## Background
Warehouses that ship goods in plastic crates still stack many pallets by hand, and the lifting wears people out. They need a palletizing robot arm, supplied with a crate gripper and ready to anchor to the floor. A separate control cabinet already exists. We build industrial robots and have our own machine shop. This is a middle-priced product.

## Goals
- Carry 110 kg, besides the gripper, at a reach of 2.4 m.
- Keep the load level throughout.
- Pick and set crates with their rims 0.3 to 2.0 m above the floor, at 1.3 to 1.9 m from the turning axis.
- Turn through at least 300° about its upright axis, at 130°/s or more.
- Turn the crate half a turn either way, at 350°/s or more.
- If current fails, hold both the arm and the crate.
- Let a person free each axis at the arm, but not by an accidental touch.

## Constraints
- Crates: 600 × 400 mm, up to 25 kg, open at the top. The opening is 568 × 368 mm. Each short wall has a central hand hole, at least 110 mm wide, with its top edge 35 mm below the rim.
- Crates stand side by side, so the gripper must stay inside the crate's outline.
- Tool face to ISO 9409-1-125-6-M10, for customers' own tools.
- What rests on the floor fits in a circle of 1.2 m. The whole, with its gripper, weighs at most 1,500 kg.
- Supply: 400 V, 3.7 kW on average, and air at 6 bar.
- 0 to 50 °C, sealed to IP67.
- 1,000 a year. Tooling must pay back at that number.
- Hand finishing is scarce, and our tumbler takes pieces up to 300 mm long.

## Design

## What the load asks of the arm

The payload weighs 110 × 9.81 = 1,080 N. At 2.4 m that is 2,590 N m about the stand, before the arm's own weight. Hard acceleration is worse. With the lower arm upright and both arm drives at their 9.3 kN m peak, the wrist pushes with 9.8 kN sideways at 2.69 m height and 9.1 kN vertically at 1.29 m radius. Together they tip the stand with about 40 kN m.

## Four choices that set the layout

| Choice | Alternative | At the brief's limits | Taken |
|---|---|---|---|
| Arm drives | Motor and reducer at the elbow | The shoulder carries the payload at 2.14 m (2,310 N m), and a 76 kg elbow drive adds 700 N m | Both drives at the shoulder. A parallelogram works the upper arm, and the payload asks 110 × 9.81 × 0.945 = 1,020 N m of axis 2 |
| Balance | Counterweight | 3,200 N m at 0.5 m needs 650 kg, which breaks the mass limit | None; the motors hold the arm |
| Height | Arm on the floor | The tool face reaches 1.79 m; a rim at 2.0 m needs 2.48 m | Pedestal of 1.0 m |
| Grip | Clamps outside the crate | They need gaps between crates | Hooks that swing out into the hand holes from inside |

The arms are 945 and 1,025 mm long, on a shoulder 260 mm ahead of the turning axis. The controller keeps the angle between them within 25° to 155°. At 155° the wrist stands 1,923 mm from the shoulder. With 260 and 220 mm of offsets the reach is 2,403 mm.

Two levelling links and a triangle at the elbow hold the wrist parallel to the frame. This saves a motor, and the load stays level without control.

## Torque, axis by axis

The three main motors are alike: 24 N m lasting, 64 N m peak. Rated torque is motor torque × ratio × 0.84.

| Axis | Demand | Rated / peak, N m | Top speed |
|---|---|---|---|
| 1, turning | about 1,600 kg m² at full reach (estimate) | 2,900 / 7,800 | 145°/s |
| 2, lower arm | 3,200 N m to hold (estimate) | 3,700 / 9,300 | 110°/s |
| 3, upper arm | 2,050 N m to hold (estimate) | 3,700 / 9,300 | 120°/s |
| 4, crate | 4.8 kg m² for 110 kg of crate size | 380 / 1,000 | 400°/s |

Axis 1 reaches full speed in about 1,600 × 2.53 / 7,800 = 0.5 s. The fastest motor is the wrist's: 66.7 rpm × 57 = 3,800 rpm, under its 4,000. Each shoulder brake holds 32 × 185 = 5,900 N m.

## Carrying those forces

**Shoulder.** One reducer alone would carry the lower arm overhung. So the arm also has a right foot, on a 50 mm pin in a spherical roller bearing inside the crank's hub. The right foot covers a quarter of the left foot's screw ring. Fifteen M12 screws fit the rest, and three M16 bolts come through the reducer.

**Crank and rod.** The crank is 400 mm long. At 25° or 155° the rod carries 9,300 / (0.4 × sin 25°) = 55 kN. It runs 33 mm right of the middle, but the middle of the crank's web lies 57.3 mm further out. This offset leaves room for the lower arm, and costs sideways bending. So a pad on the web's outer side, clear of the lower arm, thickens it from 30 to 38 mm.

**Elbow.** Two separate journals leave the middle free for the harness. The right one also carries the triangle, so it has a 55 mm bearing against 45 mm on the left.

**Stand.** A shell 914 mm across with a 10 mm wall sees 40 kN m / 6.4 million mm³ = 6 MPa. Of twelve anchors on a 990 mm circle, the worst takes 4 × 40 / (12 × 0.99) = 13.5 kN.

## Stopping a run-away

Axis 1 has a 40 mm steel pin that folds. Its plastic moment is 40³ / 6 × 750 MPa = 8 kN m, and over 37° it takes 5.2 kJ. A run-away is estimated at 5.1 kJ; the pin would clear the stop only at 54°, after 7.5 kJ. Axes 2 and 3 land on polyurethane buffers. Axis 4 has no hard stop: a rotary feed-through takes air and signals across it, so no line winds up.

## Lifting a crate without touching its neighbours

Four tapered noses, 566 × 366 mm overall, enter the crate's corners by 26 mm. Two hooks then swing through 90° and reach 298 mm from the middle, 2 mm short of the wall's outer face. Screw heads and the sensor also stay 2 mm inside the outline. The valve keeps its position without current, and the crate's weight rests on the hooks.

## Materials and processes at 1,000 a year

| Pieces | Material | Process, and what it asks |
|---|---|---|
| Base, frame, arms, crank, rod, links, triangle, wrist housing, motor flanges | Ductile iron | Sand casting, then milling: 1.5° draft, 3 mm of stock on machined faces |
| Pedestal | S235 | Plasma-cut plates and a rolled shell, welded; robot seats milled afterwards |
| Journals, link and rod pins, shoulder pin | 42CrMo4 | Turned, seats ground |
| Cable tube, turning disc, hook rods | C45 | Turned |
| Connection box, clamp plates, stay | DC01 | Laser-cut; the box is bent |
| Gripper plate, post, legs, guides, noses | Aluminium 6061-T6 | Cut, sawn or turned |
| Gripper beams | Aluminium 6063-T6 | Stock slotted profile, sawn |
| Button guard | ABS | Injection moulded |
| End buffers; other dampers | TPU; NBR | Cut; moulded |

Sand patterns suit this number, and cores give hollow arms with walls from 10 mm. Cut pieces too long for the tumbler are brushed or chamfered by machine.

Motors, reducers, bearings, seals, the crank's friction shim, feed-through, valve and swing drives are bought.

## One harness through the middle

Seven lines run up a 78 mm bore in axis 1 and lie straight at mid-range, so they twist equally both ways. The arm's share passes between the lower arm's feet and between the elbow journals, then through the hollow upper arm. It lies in open saddles, so it can be replaced whole.

## Order of assembly and service

1. Join waist reducer, frame and base; push in the cable tube; set the unit on the pedestal.
2. Fit the left reducer. Screw the lower arm to it through the empty right bore, then close the left side.
3. Bring in the crank, shoulder pin and right reducer with its friction shim, then close that side.
4. Fit upper arm, journals, rod, wrist, upper link, triangle and lower link.
5. Fit boards, connection box and gripper. Lay and tie the harness.

Each shoulder gearbox is drained through a self-closing coupling and takes a metered 3.5 litres.

## Check against the brief

| Target | Verdict |
|---|---|
| 110 kg at 2.4 m | Reach met, 2,403 mm; holding torque, the crank's web and its joint are to be tested |
| Load level | Met by the links' geometry; play to be tested |
| Rims 0.3–2.0 m, at 1.3–1.9 m | Met; the corners need −12° to 79° on axis 2 and −7° to 94° on axis 3 |
| 300° at 130°/s | Met: 330°, 145°/s |
| Half a turn at 350°/s | Met: ±300°, 400°/s |
| Hold without current | Met by brakes and hooks: 5,900 N m at each shoulder drive against 3,200 at most, and a valve that stays put |
| Release at the arm | Met: four buttons, 8 mm below a guard's rim. They need 24 V from the cabinet or an outside supply |
| Crate and outline | Met as drawn, with 2 mm to spare. The noses' play can take 1 mm of that, and the tolerances of crate and gripper have yet to be added up. The hooks and their screws reach 57 mm below the rim, so the goods must leave room there; the buyer has still to be asked |
| Tool face | Met: six M10 on a 125 mm circle, 80 mm pilot, 10 mm pin hole |
| Foot 1.2 m, mass 1,500 kg | Foot met: 1,060 mm. Mass 1,363 kg (estimate); the first robot must be weighed |
| 400 V, air at 6 bar | Met: the motors are 400 V types, and the swing drives give their 10 N m at 6 bar |
| 3.7 kW, 0–50 °C | To be tested |
| IP67 | To be tested. The connection box only stops splashes, so its sockets seal themselves. Motors, feed-through, valve, swing drives, sensor and sensor box must be bought to this rating |
| Price, tooling payback | Not costed; patterns, core boxes and the moulds for guard and dampers must be set against 1,000 a year before release |

Weak spots. Those at the crank, the buffers and the upper arm stay open, and must pass their tests before release:

- **Crank web.** At 155° and peak torque, sideways bending in a plain 30 mm web would be 50 kN × 53.5 mm / 19,400 mm³ = 138 MPa, on top of 59 MPa in its plane. With the pad it is 50 kN × 57.3 mm / 30,100 mm³ = 95 MPa, on top of 48 MPa. If the web breaks, the upper arm falls with its load, so it must be strain-gauged, and its fatigue worked out for the iron's grade, with the twist from the rod's offset.
- **Crank bolts.** Between bare faces, friction would carry about 10 kN m against 9.3. A slip would work the bolts loose and could drop the upper arm, so a diamond-coated friction shim of 0.1 mm lies between crank and reducer, inside the space between their two O-rings so that the joint stays oil-tight. A slip test has to prove its grip.
- **Axis 2 buffers.** They take 1,140 J against 1,100, so they need a drop test, also at 50 °C, and more volume if they fail it.
- **Stop pin.** It must be renewed after one full blow.
- **Upper arm.** A small void may stay in the right wall near the elbow. The first castings need an X-ray; if it shows one, the pads through which the elbow's lugs feed this wall must grow.
- **Waist oil.** About a quarter of a litre stays behind when it is drained.

design.py (build123d, millimetres) builds the pieces and their assembly, and ends with product, the parts list, where each made piece names the folder of its shop programs. Its other words: bodies: what moves as one, the first standing still; joins: how the copies of a body hold; joints: a tree, each at 0 in the pose drawn; loops: pins that close a linkage; couples: gears, screws, belts and cables; cables: drawn only; order: each copy with the way it comes from, and how far; show: about six seconds of the product at work; stands: false if it is held, hung or bolted down; mounted: what a wall, door or bench holds; yearly: how many are made in a year; spec: the ratings, loads, sizes and flows of such a product; drives: what moves each axis; tools: tool points with their payload; unit: two parts of one bought reducer or screw; fills: oil, gas, sand, potting or vacuum in a vessel, not drawn. Part 1 of 6:

FILE: design.py
"""Four-axis palletizing robot, 110 kg at 2.4 m, on a round pedestal, with a crate gripper."""

import math
from collections import namedtuple
from functools import cache

from build123d import *


# ---------------------------------------------------------------- axes
PEDESTAL_H = 1000
SHOULDER_X, SHOULDER_Z = 260, 742.5
LOWER_ARM, UPPER_ARM, CRANK = 945, 1025, 400
FLANGE_X, FLANGE_Z = 220, -251.5
REAR_PIVOT, FRONT_PIVOT = (-260, 150), (230, 193)  # levelling links, x and z from their arm's pivots
Q1, Q2, Q3, Q4 = -94, 71, 60, 4
RANGE_1, RANGE_2, RANGE_3, RANGE_4 = (-165, 165), (-40, 85), (-20, 120), (-300, 300)

# ---------------------------------------------------------------- shop practice
DRAFT, STOCK, LEAD_IN, GATE_ROOT = 1.5, 3, 0.8, 4
EDGE_BREAK, RIM_CHAMFER = 0.3, 0.5  # round the castings' milled faces; on the cut rims of plates
SLIP, PRESS = 0.04, 0.05  # off a pilot; on a ground pin in a bored hole
G6 = 0.015  # off a ground seat that slides into its bore or bearing
WIDE_SLIP, WIDE_PRESS = 0.1, 0.09  # the same on the reducers' wide pilots, and on thin-walled tubes and caps
PITCH = {3: 0.5, 4: 0.7, 5: 0.8, 6: 1, 8: 1.25, 10: 1.5, 12: 1.75, 16: 2, 20: 2.5, 24: 3}
CLEAR = {3: 3.4, 4: 4.5, 5: 5.5, 6: 6.6, 8: 9, 10: 11, 12: 13.5, 16: 17.5, 24: 26}
DOWEL_D, DOWEL_L, GAUGE_D = 10, 24, 8

# ---------------------------------------------------------------- pedestal and base; z from the robot's feet
PEDESTAL_D, PEDESTAL_WALL, PEDESTAL_TOP_D, PEDESTAL_TOP_T, PEDESTAL_SKIM = 914, 10, 906, 35, 1.5
PEDESTAL_FOOT_D, PEDESTAL_FOOT_T, ANCHOR_CIRCLE = 1060, 25, 990
FOOT_CIRCLE, FOOT_SPREAD, FOOT_X, FOOT_Y, FOOT_UNDER, FOOT_TOP = 800, 7.5, 380, 360, 20, 52
DRUM_R, DRUM_TOP, BASE_WALL, PAD_TOP, BASE_SEAT, BASE_CEILING, BASE_BACK = 340, 186, 14, 195, 200, 160, -384
GUIDE_PIN_D, GUIDE_SHANK, GUIDE_PIN_SEAT, GUIDE_PIN_L = 25, 20, 26, 42  # they locate the rear feet on the pedestal
RANGE_STOP_ANGLES, RANGE_STOP_R, PAD_STEP = (-112.5, 52.5), 294, 15
BOX_BACK, BOX_Y, BOX_BOTTOM, BOX_TOP, LID_BACK = -585, 275, 14, 196, -627

# ---------------------------------------------------------------- axis 1
WAIST_FACE, WAIST_FLANGE_UNDER, WAIST_FLANGE_D, WAIST_CASE_CIRCLE = 350, 295, 464, 412
WAIST_PILOT, HUB_PILOT, HUB_CIRCLE = 360, 200, 260
TUBE_D, TUBE_SEAT, TUBE_BORE, TUBE_TOP = 90, 92, 78, 452
TUBE_NOSE, TUBE_NOSE_L, TUBE_WAY, TUBE_SEAL, TUBE_SEAL_W, TUBE_BOSS, PINION_WAY = 85, 6, 100, 110, 12, 444, 88
MODULE, PINION_TEETH, GEAR_TEETH, GEAR_Z, GEAR_W = 2.5, 30, 122, 318, 24
MOTOR_1_ANGLE, MOTOR_1_R = 125, MODULE * (PINION_TEETH + GEAR_TEETH) / 2
FLOOR_UNDER, FLOOR_TOP, MOTOR_1_SEAT = 410, 438, 442
STOP_PIN_R, STOP_PIN_D, STOP_PIN_SEAT, STOP_PIN_TAP, STOP_PIN_END, STOP_WALL = 282, 40, 60, 26, 224, 56
RATIO_1, RATIO_23, RATIO_4 = 35.61, 185, 57  # cycloidal reducers

# ---------------------------------------------------------------- axes 2 and 3; distances from the arm's middle plane
OUTPUT_Y, CHEEK_Y, CASE_Y, FLANGE_RIM_Y, FLANGE_DRUM_Y, MOTOR_Y = 105, 200, 228, 240, 297, 360
CHEEK_R, CASE_PILOT, CASE_CIRCLE, FLANGE_PILOT, FLANGE_DRUM_D = 182, 284, 322, 250, 276
OUTPUT_D, OUTPUT_PILOT, OUTPUT_CIRCLE, THROUGH_CIRCLE = 245, 100, 205, 144
FRICTION_SHIM = (118, 168, 0.1)  # bore, outside, thickness; it lies between crank and reducer, inside the space between their O-rings
THROUGH_BOLT_ANGLES = [a + s * 22 for a in (60, 180, 300) for s in (-1, 0, 1)]
ARM_FOOT_Y, CRANK_INNER_Y = 75, 68
LUG_ANGLE, LUG_R, LUG_HALF, LUG_L, OVERRUN = 35, 184, 24, 78, 1  # the lower arm's damper lug, and how many degrees past the range it meets its stops
LARGE_DAMPER, DAMPER_FLOOR = (62, 64, 20, 8), 5  # length, width, height, draft
# The end buffers are of polyurethane, 60 Shore D, which takes about 13 J a cm3 at half its height: 1140 J on axis 2 and 1090 J on axis 3.
# At full speed with 110 kg, axis 2 brings 1100 J and stops within 7 degrees of its range; axis 3 brings 940 J and stops within 4.2, before the upper link meets the triangle.
SMALL_DAMPER, CRANK_PAD, BUFFER_FLOOR = (34, LUG_L, 36), (44, LUG_L, 26), 4.2  # width, length, height
CRANK_STOP, CRANK_OVERRUN, CRANK_PAD_Y, RIGHT_BOSS_Y = -42, 0.4, -103.5, -130  # where the crank's buffer meets the right cheek's buttress, and how many degrees past the range
ZERO_2, ZERO_3 = (119, 153), (-213, -30)  # at zero a gauge pin passes through the cheek into the lower arm and the crank

# ---------------------------------------------------------------- pivots
Bearing = namedtuple("Bearing", "d outer width")
ELBOW_BEARING, RIGHT_ELBOW_BEARING, TRIANGLE_BEARING, WRIST_BEARING = Bearing(45, 75, 20), Bearing(55, 90, 23), Bearing(50, 80, 20), Bearing(35, 62, 18)
ROD_BEARING, LINK_BEARING, GEAR_BEARING = Bearing(40, 68, 38), Bearing(30, 62, 23.8), Bearing(100, 125, 13)
Journal = namedtuple("Journal", "bearing lug_y seat_y ear_y thread seat_l thread_l collar land seal key")
ELBOW = Journal(ELBOW_BEARING, lug_y=86, seat_y=104, ear_y=126, thread=36, seat_l=26, thread_l=22, collar=63, land=50, seal=68, key=19)
RIGHT_ELBOW = ELBOW._replace(bearing=RIGHT_ELBOW_BEARING, ear_y=128, thread=45, seat_l=18, thread_l=30, collar=75, land=65, seal=80, key=27)  # it also carries the levelling links
WRIST = Journal(WRIST_BEARING, lug_y=81, seat_y=99, ear_y=130, thread=27, seat_l=22, thread_l=18, collar=48, land=40, seal=55, key=19)
COLLAR_W, PIVOT_SEAL_W, CAGE_ROOM, TRIANGLE_SEAL_W, SHIM_T = 6, 7, 4, 8, 1
FORK_GAP, ELBOW_LUG_GAP, WRIST_LUG_GAP, WRIST_FORK_GAP = 90, 36, 40, 86  # half widths
TRIANGLE_Y, TRIANGLE_BAR, TRIANGLE_HUB, TRIANGLE_SHOULDER, TRIANGLE_CAP, SPACER_D, WRIST_CAP = -214, 42, (153, 241), (183, 201), 90, 65, 72
ROD_Y, ROD_EYE_R, ROD_EYE_W, ROD_FORK, ROD_FORK_GAP, ROD_PIN_D, ROD_PIN_HEAD, ROD_LOCK, ROD_LOCK_T = -33, 54, 52, 72, 33, 50, 60, 38, 2
LINK_EYE_R, LINK_EYE_W, LINK_GAP, LINK_COLLAR, LINK_PIN_D, LINK_PIN_L, LINK_CRANKED = 47, 40, 4, 10, 32, 36, 62
LOWER_LINK_SEAT, TRIANGLE_FRONT_SEAT, HORN_SEAT = -242, -190, -142
SHOULDER_BEARING, SHOULDER_SEAT_Y, CRANK_BOSS_Y, CRANK_BOSS_R = Bearing(50, 90, 28), 60, 55, 62  # in the crank's hub it carries the lower arm's right foot, and ties the cheeks together
RIGHT_FOOT_Y, RIGHT_FOOT_R, RIGHT_FOOT_SEAT = 52, 46, 28
FEET_MIDDLE, FEET_GAP, FEET_ARCH = 31, 66, 70  # the harness enters the lower arm between its feet
CIRCLIPS = {62: (65, 2), 68: (71, 2.5), 90: (93.5, 3)}  # DIN 472: bore, groove diameter, ring thickness
ARM_WALL = 10
CLAMP_STEM, FLOOR_CLAMP_STEM, TRUNK_CLAMP_STEM, CLAMP_WALL, CLAMP_GRIP = 40, 60, 85, 24, 22  # cable clamps: from the bundle to the wall, and through it
ARM_BUNDLE, PAIR_BUNDLE, TRUNK_BUNDLE = 28, 21, 47

# ---------------------------------------------------------------- axis 4; z from the wrist pivot
WRIST_MOTOR_SEAT, WRIST_UNDER, WRIST_PILOT, WRIST_CASE_CIRCLE = -115, -150, 150, 182
DISC_TOP, DISC_CIRCLE, DISC_PILOT = -224, 100, 50
TOOL_D, TOOL_CIRCLE, TOOL_PILOT = 160, 125, 80  # ISO 9409-1-125-6-M10

# ---------------------------------------------------------------- motors
Motor = namedtuple("Motor", "width length cover flange pilot circle screw shaft reach key rotor stack seal front rear")
MAIN_MOTOR = Motor(174, 180, 45, 18, 130, 200, 10, 32, 55, (10, 8, 40), 95, 85, 52, Bearing(40, 68, 15), Bearing(25, 52, 15))
WRIST_MOTOR = Motor(126, 132, 43, 14, 95, 145, 8, 19, 35, (6, 6, 22), 68, 55, 37, Bearing(25, 47, 12), Bearing(17, 35, 10))
MOTOR_SEAL_W, MOTOR_SEAL_BACK = 6, 2

# ---------------------------------------------------------------- board room in the left cheek
ROOM_X, ROOM_Z, ROOM_L, ROOM_H, ROOM_RIM, ROOM_BACK, ROOM_FLOOR, ROOM_FACE = 228, 486, 290, 142, 18, 138, 166, 271
GASKET_T, GASKET_GAP, GASKET_STOP, COVER_T, BOARD_T = 3, 2, 9, 2, 1.6  # rings round the screws let the foam be squeezed by a third

# ---------------------------------------------------------------- gripper; z from the tool flange
# It takes a Euro crate of 600 x 400 and 25 kg, and stays 2 inside its outline. Only the guides' noses, in its corners, and the hooks, at its hand holes, reach below its rim.
CRATE_L, CRATE_INSIDE, CRATE_GRIP, CRATE_PLAY = 600, (568, 368), 35, 2  # grip: from the rim to the top of a hand hole
POST_H, PLATE_T, BEAM_L, BEAM_W, BEAM_H, BEAM_Y = 96, 20, CRATE_INSIDE[0] - CRATE_PLAY, 40, 80, 130
LEG_W, LEG_T, LEG_H, GUIDE_H, GUIDE_END = 60, 40, 216, 230, -475
NOSE_L, NOSE_TAPER, NOSE_LEAD, NOSE_HEAD, NOSE_SHOULDER = 26, 18, 7, 20, 45
HOOK_X, HOOK_Y, HOOK_T, HOOK_W = 232, 26, 10, 46

# Rows of the lofted arms: station, the two edges in the arm's plane, the two sides, corner radius.
LOWER_ARM_ROWS = [
    (10, -50, 120, -36, 97, 22), (105, -48, 141, -44, 98, 24), (200, -38, 146, -64, 98, 26), (295, -31, 144, -91, 98, 28),
    (390, -29, 140, -97, 98, 28), (485, -30, 135, -98, 98, 28), (580, -34, 126, -104, 104, 28), (675, -42, 114, -117, 117, 26),
    (770, -51, 99, -123, 123, 22), (860, -58, 81, -123, 123, 16), (945, -59, 59, -123, 123, 12)]
THROAT_ROWS = [(30, -22, 92, -29, 29, 20), (120, -25, 110, -42, 37, 22), (310, -32, 146, -130, 68, 24)]  # the lower arm's hollow narrows toward the gap between its feet
UPPER_ARM_ROWS = [
    (-262, 12, 62, -60, 56, 20), (-215, 12, 116, -76, 72, 26), (-145, 14, 162, -81, 80, 30), (-55, 24, 187, -82, 82, 30),
    (60, 38, 193, -82, 82, 30), (200, 35, 184, -82, 82, 30), (350, 24, 168, -81, 81, 28), (500, 10, 150, -78, 78, 26),
    (650, -5, 128, -75, 75, 24), (790, -20, 104, -72, 72, 22), (910, -34, 79, -70, 70, 20), (1025, -43, 44, -69, 69, 18)]
TAIL_ROWS = [(-400, -30, 55, -101, 35, 10), (-325, -2, 65, -100, 41, 10), (-250, 0, 69, -90, 68, 10), (-175, 0, 71, -87, 86, 18), (-100, 0, 72, -87, 87, 26)]

X, Y, Z = Vector(1, 0, 0), Vector(0, 1, 0), Vector(0, 0, 1)
ORIGIN = Vector(0, 0, 0)


# ================================================================ sketches and features
def polar(r, angle, z=0):
    return Vector(r * math.cos(math.radians(angle)), r * math.sin(math.radians(angle)), z)


def ring(circle, count, z=0, start=0, about=ORIGIN):
    """Points evenly spaced on a level circle."""
    return [about + polar(circle / 2, start + 360 * k / count, z) for k in range(count)]


def side_ring(circle, count, about, start=0):
    """The same about an axis along y."""
    return [Vector(about) + Vector(p.X, 0, p.Y) for p in ring(circle, count, 0, start)]


def corners(half_x, half_y, z=0):
    return [Vector(a * half_x, b * half_y, z) for a in (1, -1) for b in (1, -1)]


def side(y):
    """The plane of the side view at y; it looks toward -y."""
    return Plane.XZ.offset(-y)


def at(point, way=Z, x=None):
    """The place of a piece whose z points along way."""
    return Plane(origin=point, x_dir=x, z_dir=way).location


def outline(*points):
    """A face through corners (u, v) or, rounded, (u, v, radius)."""
    if sum(a[0] * b[1] - a[1] * b[0] for a, b in zip(points, points[1:] + points[:1])) < 0:
        points = points[::-1]
    spots, runs = [Vector(p[0], p[1]) for p in points], []
    for k, (here, point) in enumerate(zip(spots, points)):
        if len(point) < 3:
            runs.append([here])
            continue
        back, on = (spots[k - 1] - here).normalized(), (spots[(k + 1) % len(spots)] - here).normalized()
        half = math.acos(back.dot(on)) / 2
        leg = point[2] / math.tan(half)
        runs.append([here + back * leg, here + (back + on).normalized() * point[2] * (1 / math.sin(half) - 1), here + on * leg])
    edges = [Edge.make_three_point_arc(*run) for run in runs if len(run) == 3]
    edges += [Edge.make_line(a[-1], b[0]) for a, b in zip(runs, runs[1:] + runs[:1]) if (a[-1] - b[0]).length > 1e-6]
    return Face(Wire(edges))


def oblong(u, v, length, width, radius, angle=0):
    return Pos(u, v) * Rot(0, 0, angle) * outline(*[(a * length / 2, b * width / 2, radius) for a, b in ((1, 1), (-1, 1), (-1, -1), (1, -1))])


def prism(face, plane, low, high, edge=0):
    """A straight extrusion between two heights over a plane, its rims rounded by edge."""
    with BuildPart() as part:
        with BuildSketch(plane.offset(low)):
            add(face)
        extrude(amount=high - low, dir=plane.z_dir)
        if edge:
            fillet(part.faces().filter_by(plane).edges(), edge)
    return part.part


def block(x0, x1, y0, y1, z0, z1, radius=0, edge=0):
    face = oblong((x0 + x1) / 2, (y0 + y1) / 2, x1 - x0, y1 - y0, radius) if radius else outline((x0, y0), (x1, y0), (x1, y1), (x0, y1))
    return prism(face, Plane.XY, z0, z1, edge)


def slab(face, plane, below, above, edge=0, draft=DRAFT):
    """A cast plate: it leans in to both sides of its parting plane, and its rims are rounded by edge."""
    with BuildPart() as part:
        for amount in (a for a in (above, -below) if a):
            with BuildSketch(plane):
                add(face)
            extrude(amount=amount, taper=draft)
        if edge:
            fillet([e for f in part.faces().filter_by(plane) if abs(plane.to_local_coords(f.center()).Z) > 0.1 for e in f.edges()], edge)
    return part.part


def turned(profile, centre=ORIGIN, way=Z):
    """The solid of a profile of (radius, height[, corner radius]) about an axis."""
    with BuildPart() as part:
        with BuildSketch(Plane.XZ):
            add(outline(*profile))
        revolve(axis=Axis.Z)
    return at(centre, way) * part.part


def rod(d, low, high, centre=ORIGIN, way=Z, bore=0):
    return turned([(bore / 2, low), (d / 2, low), (d / 2, high), (bore / 2, high)], centre, way)


def lean(height):
    return abs(height) * math.tan(math.radians(DRAFT + 0.5))


def barrel(x, z, y0, y1, r, parting=None, edge=5):
    """A cast boss along y, with draft from its parting."""
    mid = (y0 + y1) / 2 if parting is None else parting
    waist = [mid] * (y0 < mid < y1)
    outside = [(r - lean(y0 - mid), y0, edge), *[(r, y) for y in waist], (r - lean(y1 - mid), y1, edge)]
    return turned([*outside, (0, y1), (0, y0)], (x, 0, z), Y)


def lofted(rows, along, wall=0):
    """An arm through its rows, crowned toward the parting at y = 0; with a wall, the room inside."""
    with BuildPart() as part:
        for station, u0, u1, y0, y1, r in rows:
            u0, u1, y0, y1, r, crown = u0 + wall, u1 - wall, y0 + wall, y1 - wall, max(r - wall, 6), 0.06
            plane = Plane(along * station, x_dir=X, z_dir=Z) if along == Z else Plane(along * station, x_dir=Z, z_dir=-X)
            with BuildSketch(plane):
                add(outline((u1, 0), (u1 - crown * y1, y1, r), (u0 + crown * y1, y1, r), (u0, 0), (u0 - crown * y0, y0, r), (u1 + crown * y0, y0, r)))
        loft()
    return part.part


def cut(*solids):
    add(list(solids), mode=Mode.SUBTRACT)


def blend(part, solids, radius, mode=Mode.ADD):
    """Adds solids to a casting, or cuts them from it, and rounds the seams."""
    add(solids, mode=mode)
    fillet(part.edges(Select.NEW).sort_by(Axis(ORIGIN, (1, 2, 3))), radius)


# Machined features. Each lies at points on the finished face; out is the way that the face looks.
Facing = namedtuple("Facing", "name points out d inner rise", defaults=(0, STOCK + 2))
Strip = namedtuple("Strip", "name points out d rise", defaults=(STOCK + 2,))
Flank = namedtuple("Flank", "name points out d depth")  # a wall from one point to the other; the waste, d wide, lies on its left
Bore = namedtuple("Bore", "name points out d depth cored lead", defaults=(0, LEAD_IN))
Groove = namedtuple("Groove", "name points out d depth width bore")
Drilled = namedtuple("Drilled", "name points out d depth")
Sunk = namedtuple("Sunk", "name points out d depth")
Reamed = namedtuple("Reamed", "name points out d depth")
Tapped = namedtuple("Tapped", "name points out d depth pitch", defaults=(0,))
Gate = namedtuple("Gate", "point out d")  # what stays of a casting's runner, on the parting


def gate_stub(gate):
    return rod(gate.d, -GATE_ROOT, 0, gate.point, gate.out)


def pitch_of(hole):
    return hole.pitch or PITCH[hole.d]


def pilot_of(hole):
    """Diameter and full depth of the drill that goes before a tap or reamer."""
    if isinstance(hole, Reamed):
        return hole.d - 0.15, hole.depth + 2
    if isinstance(hole, Tapped):
        return round(hole.d - pitch_of(hole) + 0.001, 1), hole.depth + 2.5 * pitch_of(hole)
    return hole.d, hole.depth


def point_of(d):
    """Length of a 140 degree drill point; drills over 25 are flat."""
    return d / 2 * math.tan(math.radians(20)) * (d <= 25)


def removed_by(f):
    r = f.d / 2
    if isinstance(f, Strip):
        a, b = map(Vector, f.points)
        return [prism(oblong(0, 0, (b - a).length + f.d, f.d, r), Plane((a + b) / 2, x_dir=b - a, z_dir=f.out), 0, f.rise)]
    if isinstance(f, Flank):
        a, b = map(Vector, f.points)
        return [prism(outline((0, 0), ((b - a).length, 0), ((b - a).length, f.d), (0, f.d)), Plane(a, x_dir=b - a, z_dir=f.out), -f.depth, 0)]
    if isinstance(f, Facing):
        profile = [(f.inner / 2, 0), (r, 0), (r, f.rise), (f.inner / 2, f.rise)]
    elif isinstance(f, Groove):
        profile = [(0, -f.depth), (r, -f.depth), (r, f.width - f.depth), (0, f.width - f.depth)]
    elif isinstance(f, Bore) and f.lead:
        profile = [(0, 0), (r + f.lead, 0), (r, -f.lead), (r, -f.depth), (0, -f.depth)]
    elif isinstance(f, (Bore, Sunk)):
        profile = [(0, 0), (r, 0), (r, -f.depth), (0, -f.depth)]
    else:
        d, depth = pilot_of(f)
        d = f.d if isinstance(f, Reamed) else d
        profile = [(0, 0), (r, 0), *[(r, -f.depth), (d / 2, -f.depth)] * (d < f.d), (d / 2, -depth), (0, -depth - point_of(d))]
    tool = turned(profile)
    return [at(p, f.out) * tool for p in f.points]


def machine(features):
    for kinds in ((Facing, Strip), (Bore, Groove, Sunk, Flank), (Drilled, Reamed, Tapped)):
        if tools := [tool for feature in features if isinstance(feature, kinds) for tool in removed_by(feature)]:
            cut(*tools)


# ================================================================ base
FOOT_BOLTS = [polar(FOOT_CIRCLE / 2, a + s * FOOT_SPREAD) for a in (45, 135, 225, 315) for s in (-1, 1)]
GUIDE_PINS = [polar(FOOT_CIRCLE / 2, a) for a in (135, 225)]
RANGE_STOP_SCREWS = [polar(RANGE_STOP_R, a + s * PAD_STEP / 2, PAD_TOP) for a in RANGE_STOP_ANGLES for s in (-1, 1)]
PAD_ANGLES = [s * a for s in (1, -1) for a in range(30, 151, PAD_STEP)]
BOX_FRONT_SCREWS = [Vector(BASE_BACK, s * 196, z) for s in (1, -1) for z in (75, 135)]
LID_FRONT_SCREWS = [Vector(-364, s * 105, BOX_TOP) for s in (1, -1)]
HUB_DOWEL = polar(HUB_CIRCLE / 2, 15, BASE_SEAT)
HUB_DRAIN_ANGLE, HUB_DRAIN_R = 135, 75
HUB_DRAIN = polar(HUB_DRAIN_R, HUB_DRAIN_ANGLE, BASE_SEAT - 6)
BASE_ROOF = DRUM_TOP - BASE_WALL - 2
TRUNK_CLAMP, BASE_EARTH = Vector(-290, 0, BASE_ROOF), Vector(-64, -50, BASE_CEILING)


def notch(wall=0):
    """The bay in the drum's front through which the stop pin comes out."""
    return slab(oblong(340, 0, 200 + 2 * wall, 140 + 2 * wall, 26 + wall), Plane.XY.offset(210), 142 + wall, 0, 14 + wall, draft=4)


def foot_rib(start, end):
    run = Vector(end) - Vector(start)
    with BuildPart() as part:
        for z, length, width in ((45, run.length, 28), (169, run.length - 38, 21)):
            with BuildSketch(Plane((*start, z), x_dir=run, z_dir=Z)):
                add(oblong(length / 2, 0, length, width, 9))
        loft(ruled=True)
        fillet(part.faces().sort_by(Axis.Z)[-1].edges(), 7)
    return part.part


@cache
def base_skin():
    parting = Plane.XY.offset(FOOT_UNDER)
    with BuildPart() as part:
        add(turned([(0, 14), (DRUM_R - 0.5, 14, 3), (DRUM_R, FOOT_UNDER), (DRUM_R - 5, DRUM_TOP, 10), (199, DRUM_TOP, 5), (195, BASE_SEAT + STOCK, 2), (0, BASE_SEAT + STOCK)]))
        neck = [(BASE_BACK - 7, 220, 12), (BASE_BACK + 20, 220, 12), (BASE_BACK + 20, 196, 6), (-215, 196, 14)]
        blend(part, slab(outline(*neck, *[(x, -y, r) for x, y, r in neck[::-1]]), parting, 0, PAD_TOP - FOOT_UNDER - 3, 6), 6)
        blend(part, slab(outline((-338, -48, 10), (-248, -36, 10), (-248, 36, 10), (-338, 48, 10)), Plane.XY.offset(180), 0, 80, 8, draft=3), 6)  # fixed stop of axis 1
        for a, b in ((1, 1), (1, -1), (-1, 1), (-1, -1)):
            foot = [(140, 268), (186, FOOT_Y, 16), (FOOT_X, FOOT_Y, 24), (FOOT_X, 184, 16), (250, 160)]
            add(slab(outline(*[(a * p[0], b * p[1], *p[2:]) for p in foot]), parting, 0, FOOT_TOP + STOCK - FOOT_UNDER, 5))
            pad = polar(FOOT_CIRCLE / 2 - 3, math.degrees(math.atan2(b, a)))
            blend(part, slab(oblong(pad.X, pad.Y, 170, 80, 39, -45 * a * b), parting.offset(2), FOOT_UNDER + 2 + STOCK, 0, 2, draft=5), 3)
            for start, end in [((152, 260), (205, 347))] + [((255, 184), (368, 204))] * (a > 0):
                add(foot_rib((a * start[0], b * start[1]), (a * end[0], b * end[1])))
        pad = slab(outline((218, -16, 6), (324, -27, 6), (324, 27, 6), (218, 16, 6)), Plane.XY.offset(DRUM_TOP - 6), 0, PAD_TOP + STOCK - DRUM_TOP + 6, draft=8)
        add([Rot(0, 0, a) * pad for a in PAD_ANGLES])
        add([turned([(0, -10), (17, -10), (15, STOCK), (0, STOCK)], p) for p in LID_FRONT_SCREWS])
        blend(part, notch(), 5, Mode.SUBTRACT)
    return part.part


@cache
def base_room():
    inner = DRUM_R - BASE_WALL
    with BuildPart() as part:
        add(turned([(0, -50), (inner - 3, -50), (inner, FOOT_UNDER), (inner - 5, BASE_ROOF, 12), (175, BASE_ROOF, 8), (160, BASE_CEILING - STOCK, 5),
                    (42, BASE_CEILING - STOCK), (38, 250), (0, 250)]))
        cut(notch(BASE_WALL))
        web = prism(outline((168, 180), (168, 158), (340, 70), (340, 180)), Plane.XZ, -9, 9)
        cut(*[Rot(0, 0, a) * web for a in (45, 90, 135, 225, 270, 315)])
        add(prism(oblong(0, 103, 340, 138, 20), Plane.YZ, BASE_BACK - 20, -250))
    return part.part


BASE_HOLD = Drilled("fixture screws", [p for y in (250, 296) for p in corners(360, y, FOOT_TOP + STOCK)], Z, 8, FOOT_TOP + 3 * STOCK)
BASE_CUTS = [
    *[Strip("foot pad", (a + (a - b) * 0.1, b + (b - a) * 0.1), -Z, 96) for a, b in zip(FOOT_BOLTS[::2], FOOT_BOLTS[1::2])],
    Facing("seat of the hub screws", [(0, 0, BASE_CEILING)], -Z, 300, 82),
    Drilled("hub screws", ring(HUB_CIRCLE, 12, BASE_SEAT), Z, CLEAR[16], 44),
    Facing("reducer seat", [(0, 0, BASE_SEAT)], Z, 396, 74),
    Bore("hub pilot", [(0, 0, BASE_SEAT)], Z, HUB_PILOT, 7, 78),
    Bore("cable tube seat", [(0, 0, BASE_SEAT - 7)], Z, TUBE_SEAT, 34, 78),
    Bore("cable tube lead-in", [(0, 0, BASE_CEILING)], -Z, TUBE_SEAT + 1, 2, 78),
    *[Strip("stop pad", (polar(225, a, PAD_TOP), polar(318, a, PAD_TOP)), Z, 63) for a in PAD_ANGLES],
    Tapped("range stop screws", [polar(RANGE_STOP_R, a, PAD_TOP) for a in PAD_ANGLES], Z, 12, 29),
    Sunk("bolt seats", [p + Z * (FOOT_TOP + 5) for p in FOOT_BOLTS], Z, 48, 5),
    Drilled("foot bolts", [p + Z * FOOT_TOP for p in FOOT_BOLTS], Z, CLEAR[24], FOOT_TOP + 0.5),
    Reamed("guide pins", [p + Z * (FOOT_TOP + STOCK) for p in GUIDE_PINS], Z, GUIDE_PIN_D, FOOT_TOP + STOCK),
    Drilled("oil drain", [HUB_DRAIN], Z, 25, 36),
    Drilled("weep hole", [(0, -DRUM_R, FOOT_UNDER + 6)], -Y, 10, BASE_WALL + 2),
    Tapped("fork lift pockets", [p for x in (310, 352) for p in corners(x, 332, FOOT_TOP + STOCK)], Z, 12, 20),
    *[Strip("box seat", ((BASE_BACK, s * 194, 30), (BASE_BACK, s * 194, 190)), -X, 63, 12) for s in (1, -1)],
    Facing("lid seats", LID_FRONT_SCREWS, Z, 36),
    Tapped("lid screws", LID_FRONT_SCREWS, Z, 6, 13),
    Reamed("hub dowel", [HUB_DOWEL], Z, DOWEL_D, 14),
    Tapped("box screws", BOX_FRONT_SCREWS, -X, 6, 14),
    Tapped("trunk clamp", [TRUNK_CLAMP], -Z, 8, 16),
    Tapped("earth screw", [BASE_EARTH], -Z, 8, 18),
]


def make_base():
    with BuildPart() as part:
        add(base_skin())
        cut(base_room())
        machine([BASE_HOLD, *BASE_CUTS])
    return part.part


# ================================================================ frame
SHOULDER = Vector(SHOULDER_X, 0, SHOULDER_Z)
MOTOR_1 = polar(MOTOR_1_R, MOTOR_1_ANGLE)
HORN = Vector(SHOULDER_X + REAR_PIVOT[0], LOWER_LINK_SEAT, SHOULDER_Z + REAR_PIVOT[1])
WAIST_CASE_SCREWS = ring(WAIST_CASE_CIRCLE, 16, 0, MOTOR_1_ANGLE)[1:]  # the pinion takes the place of one
WAIST_DOWEL = polar(WAIST_CASE_CIRCLE / 2, 1, WAIST_FACE)
LEFT_PARTING, RIGHT_PARTING = 163, -168
ROOM_SCREWS = [(u, v) for u in (-134, 0, 134) for v in (-63, 63)]
TRANSIT, TRANSIT_D = Vector(ROOM_X - 85, ROOM_BACK, ROOM_Z + 4), 50  # wide enough for the boards' plugs
MEASURING_BOARD, MEASURING_BOARD_HOLES = (156, 92), corners(71, 36)
BOARD_FEET = Vector(ROOM_X + 34, ROOM_FLOOR + 3, ROOM_Z)
BOARD_BOSSES = [BOARD_FEET + Vector(p.X, 0, p.Y) for p in MEASURING_BOARD_HOLES]
FRAME_CLAMP = Vector(212, 0, FLOOR_TOP)
FLOOR_CLAMPS = [(Vector(-168, 14, FLOOR_TOP), 180), (Vector(34, 112, FLOOR_TOP), 82), (Vector(200, -86, FLOOR_TOP), -52)]  # and the way of each motor's cables
WAIST_FILL = Vector(-115, -50, FLOOR_TOP - 2)
OIL_LEVEL = Plane(polar(229, MOTOR_1_ANGLE - 4.5 * 22.5, 371), x_dir=Z, z_dir=polar(1, MOTOR_1_ANGLE - 4.5 * 22.5))  # its lip keeps the oil 22 over the gears, under 2.5 litres of air
CRANK_DAMPER = Vector(54, -92, 526)
GAUGE_SEATS = [Vector(SHOULDER_X, LEFT_PARTING, 950), Vector(SHOULDER_X + 58, LEFT_PARTING, 936)]  # they take the calibration gauge; screws keep their threads clean


def board_room_block():
    """The foot of the left cheek: it swells outward to the face of the cover."""
    rear, front, low, high = ROOM_X - ROOM_L / 2 - 3, ROOM_X + ROOM_L / 2 + 3, ROOM_Z - ROOM_H / 2 - 2, ROOM_Z + ROOM_H / 2 + 2
    with BuildPart() as part:
        for y, out, brow, top in ((ROOM_BACK, 3, 38, 58), (LEFT_PARTING, 4, 40, 62), (ROOM_FACE + STOCK, 0, 0, 0)):
            with BuildSketch(side(y)):
                add(outline((rear - 3 * out, low - out, 14), (front + 3 * out, low - out, 14), (front + 3 * out + brow, high + top, 14), (rear - 3 * out, high + top, 14)))
        loft(ruled=True)
        fillet(part.faces().sort_by(Axis.Y)[0].edges(), 7)
    return part.part


def haunch(y, toward, x0, x1, radius=34):
    """The cove between the floor and a cheek's inner face."""
    corner = [(-10, -10), (radius + 4, -10), (radius + 4, -1), (2, 2, radius - 2), (-2, radius + 4), (-10, radius + 4)]
    return prism(outline(*[(y + toward * p[0], FLOOR_TOP + p[1], *p[2:]) for p in corner]), Plane.YZ, x0, x1)


def shoulder_stop(end, s):
    """A buttress on the left cheek; its face lies flat against the lower arm's damper."""
    angle, face, inner, outer = 90 - LUG_ANGLE - end - s * OVERRUN, LUG_HALF + SMALL_DAMPER[2] - 1, LUG_R - LUG_L / 2, LUG_R + LUG_L / 2
    spots = [polar(u, angle) + polar(v, angle - 90 * s) for u, v in ((inner, face), (outer, face), (outer, face + 32), (124, face + 76), (106, face + 64))]
    return slab(outline(*[(SHOULDER_X + p.X, SHOULDER_Z + p.Y, 6) for p in spots]), side(LEFT_PARTING), 14, 61, 3)


def crank_stop():
    """The buttress on the right cheek; it runs down into the cheek's rim."""
    face, inner, outer = (RIGHT_PARTING - CRANK_PAD_Y) * math.tan(math.radians(DRAFT)), LUG_R - LUG_L / 2, LUG_R + LUG_L / 2 + 2
    spots = [polar(u, CRANK_STOP) + polar(v, CRANK_STOP - 90) for u, v in ((inner, face), (outer, face), (outer + 32, 62), (outer, 78), (inner, 40))]
    return slab(outline(*[(SHOULDER_X + p.X, SHOULDER_Z + p.Y, 6) for p in spots]), side(RIGHT_PARTING), 88, 12, 3)


@cache
def frame_skin():
    floor = Plane.XY.offset((FLOOR_UNDER + FLOOR_TOP) / 2)
    half = (FLOOR_TOP - FLOOR_UNDER) / 2
    with BuildPart() as right:
        add(slab(outline((40, 414, 14), (382, 414, 20), (474, 888, 42), (262, 922, 200), (-48, 958, 40), (-66, 868, 40), (-8, 760, 200), (40, 600, 300)), side(RIGHT_PARTING), 16, 20, 8))
        blend(right, barrel(HORN.X, HORN.Z, HORN.Y - STOCK, -172, 42, parting=-172), 5)
        blend(right, barrel(SHOULDER_X, SHOULDER_Z, -CHEEK_Y - STOCK, RIGHT_BOSS_Y, CHEEK_R + 4, parting=RIGHT_PARTING), 6)
        rim = outline((70, 412, 10), (384, 412, 22), (426, 628, 12), (396, 634, 12), (358, 442, 22), (70, 442, 10))
        blend(right, slab(rim, side(RIGHT_PARTING), 39, 34, 8), 3)
        add(crank_stop())
    with BuildPart() as left:
        add(slab(outline((76, 420, 14), (380, 420, 20), (484, 894, 42), (215, 934, 20), (86, 800, 60)), side(LEFT_PARTING), 17, 17, 7))
        blend(left, barrel(SHOULDER_X, SHOULDER_Z, 141, CHEEK_Y + STOCK, CHEEK_R, parting=LEFT_PARTING), 4)
        add(board_room_block())
        add([slab(oblong(p.X, p.Z - 20, 24, 40, 4), side(LEFT_PARTING), 12, 12, 3) for p in GAUGE_SEATS])
        add([shoulder_stop(end, s) for end, s in zip(RANGE_2, (-1, 1))])
    with BuildPart() as part:
        add(slab(outline((-190, -186, 180), (386, -186, 16), (386, 186, 16), (-190, 186, 180)), floor, half, half, 6))
        blend(part, slab(oblong(262, 0, 196, 150, 30), Plane.XY.offset(FLOOR_UNDER + 4), FLOOR_UNDER + 4 + STOCK - WAIST_FACE, 0, 7, draft=12), 8)  # nose for the stop pin
        add(slab(oblong(330, 0, 98, 80, 24), Plane.XY.offset(FLOOR_UNDER + 4), FLOOR_UNDER + 4 + STOCK - WAIST_FACE, 0, 5, draft=10))
        add(turned([(0, FLOOR_UNDER), (69, FLOOR_UNDER), (66, TUBE_BOSS, 2), (0, TUBE_BOSS)]))  # it keeps water off the tube's seal
        add(turned([(0, FLOOR_UNDER), (24, FLOOR_UNDER), (20, FLOOR_TOP + 11, 4), (0, FLOOR_TOP + 11)], X * STOP_PIN_R))  # over the stop pin's thread
        blend(part, slab(oblong(CRANK_DAMPER.X, -111, 88, 118, 20), floor, 0, CRANK_DAMPER.Z - floor.origin.Z, 2), 5)
        add(turned([(0, WAIST_FACE - STOCK), (226, WAIST_FACE - STOCK), (225, 388, 6), (196, 389, 8), (196, 428, 6), (0, 428)]))
        add(slab(oblong(MOTOR_1.X, MOTOR_1.Y, 184, 184, 34, MOTOR_1_ANGLE), Plane.XY.offset(WAIST_FACE - STOCK), 0, MOTOR_1_SEAT - WAIST_FACE + 2 * STOCK, 2))
        add(slab(oblong(0, 0, 28, 34, 8), OIL_LEVEL.offset(-8), 0, 8, 1.5, draft=10))
        add(right.part)
        add(left.part)
        add([haunch(-129, 1, 350, 380), haunch(ROOM_BACK, -1, 200, 378, 16)])
    return part.part


@cache
def frame_rooms():
    """What the cores leave open: reducer bores, board room, windows, lifting eyes and the hollows under the floor."""
    with BuildPart() as boards:
        add(slab(oblong(ROOM_X, ROOM_Z, ROOM_L - 2 * ROOM_RIM, ROOM_H - 2 * ROOM_RIM, 14), side(ROOM_FACE + 10), 0, ROOM_FACE + 10 - ROOM_FLOOR, 5))
        cut(*[turned([(0, -6), (10, -6), (8, STOCK), (0, STOCK)], p, Y) for p in BOARD_BOSSES])
    with BuildPart() as nose:  # a wall right across the nose takes the stop pin's blow
        add(block(200, 334, -50, 50, 335, 418, 10, 5))
        cut(rod(440, 330, 420), rod(66, 330, 420, X * STOP_PIN_R), block(200, 340, -10, 10, 330, 420), block(STOP_PIN_R - STOP_WALL / 2, STOP_PIN_R + STOP_WALL / 2, -60, 60, 330, 420))
    return [
        boards.part,
        barrel(SHOULDER_X, SHOULDER_Z, 130, 240, CASE_PILOT / 2 - STOCK, parting=LEFT_PARTING),
        barrel(SHOULDER_X, SHOULDER_Z, -240, -110, CASE_PILOT / 2 - STOCK, parting=RIGHT_PARTING),
        turned([(0, CHEEK_Y + STOCK + 1), (CHEEK_R + 1, CHEEK_Y + STOCK + 1), (CHEEK_R + 2, 280), (0, 280)], SHOULDER, Y),
        barrel(436, 852, 130, 200, 18, parting=LEFT_PARTING),
        barrel(434, 852, -215, -130, 17, parting=RIGHT_PARTING),
        slab(oblong(255, 490, 160, 66, 32), side(RIGHT_PARTING), 40, 50),
        turned([(78, 335), (168, 335), (165, 408, 14), (81, 408, 14)]) - rod(130, 330, 420, MOTOR_1),
        turned([(0, 335), (177, 335), (177, WAIST_FACE + STOCK), (168, WAIST_FACE + STOCK), (166, WAIST_FACE + 8), (80, WAIST_FACE + 8), (78.6, WAIST_FACE + STOCK), (TUBE_WAY / 2, WAIST_FACE + STOCK), (TUBE_WAY / 2, 460), (0, 460)]),
        rod(PINION_WAY - 8, 335, 460, MOTOR_1),
        nose.part,
        slab(oblong(260, 503, 140, 80, 10), side(ROOM_BACK - 2), 8, 0, 3, draft=10),
        prism(oblong(-108, 474, 72, 58, 16), Plane.YZ, 0, 110),  # under the crank's damper
    ]


FRAME_CUTS = [
    Facing("waist face", [(0, 0, WAIST_FACE)], -Z, 458, 348),
    Facing("under motor 1", [MOTOR_1 + Z * WAIST_FACE], -Z, 238, 60),
    Strip("under the nose", ((230, 0, WAIST_FACE), (315, 0, WAIST_FACE)), -Z, 132),
    Bore("waist pilot", [(0, 0, WAIST_FACE)], -Z, WAIST_PILOT, 6, 334),
    Facing("bearing boss", [(0, 0, WAIST_FACE + 6)], -Z, 160, 88),
    Bore("centre gear bearing", [(0, 0, WAIST_FACE + 6)], -Z, GEAR_BEARING.outer, GEAR_BEARING.width + 0.3, TUBE_WAY - 2),
    Bore("room for the inner ring", [(0, 0, WAIST_FACE + 6 + GEAR_BEARING.width + 0.3)], -Z, 118, 2, TUBE_WAY - 2, 0),
    Bore("cable tube seal", [Z * TUBE_BOSS], Z, TUBE_SEAL, TUBE_SEAL_W, TUBE_WAY - 2),
    Bore("motor 1 pilot", [MOTOR_1 + Z * MOTOR_1_SEAT], Z, MAIN_MOTOR.pilot, 6, 78),
    Bore("way of the pinion", [MOTOR_1 + Z * (MOTOR_1_SEAT - 6)], Z, PINION_WAY, MOTOR_1_SEAT - WAIST_FACE - 5, PINION_WAY - 10, 0),
    Facing("motor 1 seat", [MOTOR_1 + Z * MOTOR_1_SEAT], Z, 236, 60),
    Tapped("motor 1 screws", ring(MAIN_MOTOR.circle, 4, MOTOR_1_SEAT, MOTOR_1_ANGLE + 45, MOTOR_1), Z, MAIN_MOTOR.screw, 22),
    Tapped("waist case screws", [p + Z * WAIST_FACE for p in WAIST_CASE_SCREWS], -Z, 12, 29),
    Reamed("waist dowel", [WAIST_DOWEL], -Z, DOWEL_D, 14),
    Bore("stop pin seat", [(STOP_PIN_R, 0, WAIST_FACE)], -Z, STOP_PIN_D, STOP_PIN_SEAT),
    Tapped("stop pin thread", [(STOP_PIN_R, 0, WAIST_FACE + STOP_PIN_SEAT)], -Z, 16, STOP_PIN_TAP),
    Tapped("cable clamps", [FRAME_CLAMP, *[p for p, _ in FLOOR_CLAMPS]], Z, 8, 16),
    Sunk("oil plug seat", [WAIST_FILL + Z * 2], Z, 26, 2),
    Tapped("oil plug", [WAIST_FILL], Z, 16, 32, 1.5),
    Drilled("oil level port", [OIL_LEVEL.origin], OIL_LEVEL.z_dir, 14.5, 66),
    Tapped("oil level plug", [OIL_LEVEL.origin], OIL_LEVEL.z_dir, 16, 14, 1.5),
    Facing("left reducer seat", [SHOULDER + Y * CHEEK_Y], Y, 2 * CHEEK_R, 274),
    Facing("right reducer seat", [SHOULDER - Y * CHEEK_Y], -Y, 2 * CHEEK_R + 10, 274),
    Bore("left reducer bore", [SHOULDER + Y * CHEEK_Y], Y, CASE_PILOT, 63, 272),
    Bore("right reducer bore", [SHOULDER - Y * CHEEK_Y], -Y, CASE_PILOT, CHEEK_Y + RIGHT_BOSS_Y + 2, 272),
    *[Tapped("reducer screws", side_ring(CASE_CIRCLE, 16, SHOULDER + way * CHEEK_Y, 11.25), way, 12, 25) for way in (Y, -Y)],
    *[Tapped("case screws", side_ring(CASE_CIRCLE, 2, SHOULDER + way * CHEEK_Y, 90), way, 8, 21) for way in (Y, -Y)],
    *[Reamed("case dowel", [SHOULDER + way * CHEEK_Y + X * (CASE_CIRCLE / 2)], way, DOWEL_D, 14) for way in (Y, -Y)],
    Reamed("zero of axis 2", [SHOULDER + Vector(ZERO_2[0], LEFT_PARTING + 17, ZERO_2[1])], Y, GAUGE_D, 34),
    Reamed("zero of axis 3", [SHOULDER + Vector(ZERO_3[0], RIGHT_PARTING - 20, ZERO_3[1])], -Y, GAUGE_D, 36),
    Facing("link pin seat", [HORN], -Y, 90),
    Bore("link pin bore", [HORN], -Y, LINK_PIN_D, LINK_PIN_L + 3),
    *[Strip("cover face", ((ROOM_X - 150, ROOM_FACE, ROOM_Z + v), (ROOM_X + 150, ROOM_FACE, ROOM_Z + v)), Y, 63) for v in (-54, 0, 54)],
    Tapped("cover screws", [(ROOM_X + u, ROOM_FACE, ROOM_Z + v) for u, v in ROOM_SCREWS], Y, 6, 15),
    Facing("board bosses", BOARD_BOSSES, Y, 22),
    Tapped("board spacers", BOARD_BOSSES, Y, 3, 8),
    Drilled("cable transit", [TRANSIT + Y * (ROOM_FLOOR - ROOM_BACK)], Y, TRANSIT_D, ROOM_FLOOR - ROOM_BACK + 1),
    Tapped("damper screw", [CRANK_DAMPER], Z, 8, 18),
    Tapped("gauge seats", GAUGE_SEATS, Z, 8, 16),
]


def make_frame():
    with BuildPart() as part:
        add(frame_skin())
        cut(*frame_rooms())
        machine(FRAME_CUTS)
    return part.part


# ================================================================ motor flange of axes 2 and 3; z along its axis
FLANGE_RIM_R = 176
FLANGE_GATE = Gate(Vector(FLANGE_RIM_R + 0.5, 0, CASE_Y - STOCK), X, 20)
JACKING_HOLES = Tapped("jacking screws", ring(CASE_CIRCLE, 4, CASE_Y, 45), -Z, 8, 17)  # they also hold it on the mill
OIL_PLUGS = [polar(117, a, FLANGE_DRUM_Y - 1) for a in (90, 270)]
SHOULDER_OIL_LITRES = 3.5  # metered into the drained gearbox through the lower port; the upper one only vents it, and the air that stays lets the oil swell


def motor_flange_skin():
    low = CASE_Y - STOCK
    with BuildPart() as part:
        add(turned([(0, low), (FLANGE_RIM_R, low), (FLANGE_RIM_R - 0.5, FLANGE_RIM_Y + 2, 2), (FLANGE_DRUM_D / 2 + 1, FLANGE_RIM_Y + 2, 5), (FLANGE_DRUM_D / 2 - 1, FLANGE_DRUM_Y + 1, 6), (0, FLANGE_DRUM_Y + 1)]))
        blend(part, slab(oblong(0, 0, 186, 186, 22), Plane.XY.offset(FLANGE_DRUM_Y - 5), 0, MOTOR_Y + STOCK - FLANGE_DRUM_Y + 5, 2, draft=4), 5)
    return part.part


def motor_flange_room():
    return turned([(0, CASE_Y - 40), (119, CASE_Y - 40), (121, CASE_Y - STOCK), (119, FLANGE_DRUM_Y - 16, 10), (84, FLANGE_DRUM_Y - 16, 10), (79, MOTOR_Y - 14, 10), (60, MOTOR_Y - 14, 3), (58, MOTOR_Y + 30), (0, MOTOR_Y + 30)])


MOTOR_FLANGE_CUTS = [
    Facing("reducer face", [(0, 0, CASE_Y)], -Z, 360, 230),
    Bore("reducer pilot", [(0, 0, CASE_Y)], -Z, FLANGE_PILOT, 8, 238),
    JACKING_HOLES,
    Drilled("reducer screws", ring(CASE_CIRCLE, 16, CASE_Y, 11.25), -Z, CLEAR[12], 15),
    Facing("motor face", [(0, 0, MOTOR_Y)], Z, 250, 90),
    Bore("motor pilot", [(0, 0, MOTOR_Y)], Z, MAIN_MOTOR.pilot, 6, 116),
    Tapped("motor screws", ring(MAIN_MOTOR.circle, 4, MOTOR_Y, 45), Z, MAIN_MOTOR.screw, 22),
    Sunk("screw seats", ring(CASE_CIRCLE, 16, FLANGE_RIM_Y + 4, 11.25), Z, 22, 4),
    Sunk("oil plug seats", [p + Z * 4 for p in OIL_PLUGS], Z, 24, 4),
    Tapped("oil plugs", OIL_PLUGS, Z, 16, 24, 1.5),
]


def make_motor_flange():
    with BuildPart() as part:
        add(motor_flange_skin())
        cut(motor_flange_room())
        add(gate_stub(FLANGE_GATE))
        split(bisect_by=Plane.XY.offset(CASE_Y - 1))
        machine(MOTOR_FLANGE_CUTS)
    return part.part


# ================================================================ lower arm; z from the shoulder to the elbow
LUG = Plane(Vector(polar(LUG_R, 90 - LUG_ANGLE).X, 116, polar(LUG_R, 90 - LUG_ANGLE).Y), x_dir=Y, z_dir=(math.cos(math.radians(LUG_ANGLE)), 0, -math.sin(math.radians(LUG_ANGLE))))
LUG_SEATS = [LUG.location * Rot(turn, 0, 0) * Pos(0, 0, LUG_HALF) * Rot(0, DRAFT, 0) for turn in (0, 180)]
LOWER_ARM_GATE = Gate(Vector(146.5, 0, 210), X, 32)
LOWER_CLAMP = Vector(52, 74.5, 370)

# The right foot covers a quarter of the left one's screw ring: there three bolts come through the reducer from outside
FOOT_SCREWS, ARM_BOLT_ANGLES = side_ring(OUTPUT_CIRCLE, 20, Y * ARM_FOOT_Y, 135)[:15], THROUGH_BOLT_ANGLES[-3:]
ARM_DAMPERS = [Vector(-72, ROD_Y, 345), Vector(-36, ROD_Y, 490)]  # the rod meets the first at 21 and at 162.5 degrees between the arms, and then the second


def ear_cuts(left, right, x, z, cap=0):
    """Both ears of a fork: face, bearing seat and seal seat."""
    cuts, cored = [], left.seal - 12
    for journal, way in ((left, Y), (right, -Y)):
        face = Vector(x, 0, z) + way * journal.ear_y
        step = 8 * bool(cap)
        cuts += [Facing("ear face", [face], way, 112, 30)]
        cuts += [Bore("cap seat", [face], way, cap, step, cored)] * bool(cap)
        cuts += [Bore("bearing seat", [face - way * step], way, journal.bearing.outer, journal.ear_y - journal.seat_y - step, cored),
                 Bore("seal seat", [Vector(x, 0, z) + way * journal.seat_y], way, journal.seal, CAGE_ROOM + PIVOT_SEAL_W, cored),
                 Bore("seal shoulder", [Vector(x, 0, z) + way * (journal.seat_y - CAGE_ROOM - PIVOT_SEAL_W)], way, journal.collar + 2, 5, cored, 0)]
    return cuts


def clamp_cuts(points):
    """The clamps inside an arm are screwed on from its left side."""
    return [Sunk("clamp screw seats", [p + Y * CLAMP_WALL for p in points], Y, 18, CLAMP_WALL - CLAMP_GRIP), Drilled("cable clamps", [p + Y * CLAMP_GRIP for p in points], Y, CLEAR[8], CLAMP_GRIP + 1)]


@cache
def lower_arm_skin():
    with BuildPart() as part:
        add(lofted(LOWER_ARM_ROWS, Z))
        blend(part, barrel(0, LOWER_ARM, -RIGHT_ELBOW.ear_y - STOCK, ELBOW.ear_y + STOCK, 67, parting=0, edge=9), 4)
        blend(part, barrel(0, 0, 40, OUTPUT_Y + STOCK, 132, parting=40), 4)
        blend(part, slab(oblong(LUG.origin.X, LUG.origin.Z, LUG_L, 2 * (LUG_HALF + LUG.origin.Y * math.tan(math.radians(DRAFT))), 7, 90 - LUG_ANGLE), side(0), 134, 0, 4), 4)
        add(turned([(0, -RIGHT_FOOT_Y - STOCK), (RIGHT_FOOT_R - STOCK, -RIGHT_FOOT_Y - STOCK), (70, -28), (72, 20), (0, 20)], way=Y))  # right foot
        add([slab(outline((pad.X - STOCK, pad.Z - 36, 8), (pad.X - STOCK, pad.Z + 36, 8), (-18, pad.Z + 62, 4), (-18, pad.Z - 62, 4)), side(0), 8, 68, 2) for pad in ARM_DAMPERS])
    return part.part


def fork_gap(wall=0):
    """The room between the elbow's ears, with the scoops into which the upper arm folds and its tail swings."""
    profile = Pos(0.3 * wall, -3.1 * wall) * outline((172, 500, 60), (-1, 893, 26 - wall), (-81, 550, 60), (-260, 550, 60), (-260, 1090, 60), (320, 1090, 60), (320, 500, 60))
    return prism(profile, side(0), -FORK_GAP - wall, FORK_GAP + wall, 42 + wall)


@cache
def lower_arm_rooms():
    with BuildPart() as hollow:
        add(lofted(LOWER_ARM_ROWS[:-2], Z, ARM_WALL))
        cut(fork_gap(ARM_WALL), block(-100, 200, -120, 120, -10, THROAT_ROWS[-1][0] - 5) - Pos(Y * FEET_MIDDLE) * lofted(THROAT_ROWS, Z))
        low, high = ARM_DAMPERS
        cut(rod(30, 0, 40, LOWER_CLAMP, Y), block(-60, -8, -60, -6, high.Z - 22, high.Z + 22, 10))
        add(slab(oblong(-30, low.Z, 52, 72, 14), Plane.YZ, -low.X - 26, 0, 5, draft=4))
    with BuildPart() as foot:  # the driver's way to the screws, round the right foot, and the arch between the feet
        add(turned([(0, -90), (125, -90), (118, ARM_FOOT_Y - STOCK), (0, ARM_FOOT_Y - STOCK)], way=Y))
        cut(prism(outline((-46, 150), (-72, -63, 60), (55, -63, 50), (72, FEET_ARCH, 20), (150, FEET_ARCH), (150, 150)), side(0), -ARM_FOOT_Y, 100))
        fillet(foot.edges(Select.NEW).filter_by_position(Axis.Y, -50, 50), 6)
        fillet(foot.faces().sort_by(Axis.Y)[-1].edges(), 4)
        add(prism(oblong(FEET_MIDDLE, -20, FEET_GAP, 2 * FEET_ARCH + 40, 30), Plane.YZ, -72, 72) & rod(230, -90, 90, way=Y))
        add(turned([(0, FEET_MIDDLE), (45, FEET_MIDDLE), (41, 150), (0, 150)], way=Y))
    slant = prism(outline((40.5, -40), (40.5, FEET_ARCH, 30), (-70, FEET_ARCH), (-70, -40)), Plane.YZ, 91, 170)
    window = slab(oblong(44, 550, 240, 84, 36, 93), side(0), 150, 150)
    cable_way = prism(oblong(0, 790, 84, 230, 36), Plane.YZ, -90, 4)
    ears = barrel(0, LOWER_ARM, -170, 170, ELBOW.seal / 2 - 1)
    return namedtuple("Rooms", "hollow fork foot slant window cable_way ears")(hollow.part, fork_gap(), foot.part, slant, window, cable_way, ears)


LOWER_ARM_CUTS = [
    Facing("reducer face", [Y * OUTPUT_Y], Y, 270, 60),
    Bore("reducer pilot", [Y * OUTPUT_Y], Y, OUTPUT_PILOT, 45, 82),
    Drilled("reducer screws", [Vector(p.X, OUTPUT_Y, p.Z) for p in FOOT_SCREWS], Y, CLEAR[12], 34),
    Tapped("reducer bolts", [Vector(p.X, OUTPUT_Y, -p.Y) for p in (polar(THROUGH_CIRCLE / 2, a) for a in ARM_BOLT_ANGLES)], Y, 16, 26),  # blind, since the heads stand in oil
    Reamed("reducer dowel", [Vector(THROUGH_CIRCLE / 2, OUTPUT_Y, 0)], Y, DOWEL_D, 14),
    Facing("screw seats", FOOT_SCREWS, -Y, 24),
    Facing("right foot", [Y * -RIGHT_FOOT_Y], -Y, 2 * RIGHT_FOOT_R + 4),
    Bore("shoulder pin seat", [Y * -RIGHT_FOOT_Y], -Y, SHOULDER_BEARING.d, RIGHT_FOOT_SEAT),
    Tapped("shoulder pin screw", [Y * (RIGHT_FOOT_SEAT - RIGHT_FOOT_Y)], -Y, 16, 27),
    *ear_cuts(ELBOW, RIGHT_ELBOW, 0, LOWER_ARM),
    *[Strip("damper seat", (pad - Y * 30, pad + Y * 36), -X, 100) for pad in ARM_DAMPERS],
    Tapped("damper screws", ARM_DAMPERS, -X, 8, 18),
    *[Tapped("lug damper screw", [seat.position], Plane(seat).z_dir, 8, 17) for seat in LUG_SEATS],
    *clamp_cuts([LOWER_CLAMP]),
    Reamed("zero of axis 2", [(ZERO_2[0], 134, ZERO_2[1])], Y, GAUGE_D, 8),
]


def make_lower_arm():
    with BuildPart() as part:
        add(lower_arm_skin())
        for room in lower_arm_rooms():
            cut(room)
        add(gate_stub(LOWER_ARM_GATE))
        machine(LOWER_ARM_CUTS)
    return part.part


# ================================================================ upper arm; x from the elbow to the wrist
UPPER_ARM_WINDOWS = [(105, 114, 200, 58, -2), (630, 63, 140, 58, -7), (882, 27, 132, 54, -8)]  # x, z, length, height, slope
LOAD_BOSSES, LOAD_BOSS_Y = [(-76, 103), (-33, 103), (257, 128), (257, 86), (730, 69), (727, 29)], (88, 88, 88, 88, 80, 80)
UPPER_CLAMPS = [Vector(322, 63, 82), Vector(782, 55, 32)]
UPPER_ARM_GATE = Gate(Vector(60, 0, 193.5), Z, 32)
TAIL_DAMPER = Vector(-329, ROD_Y, 70)
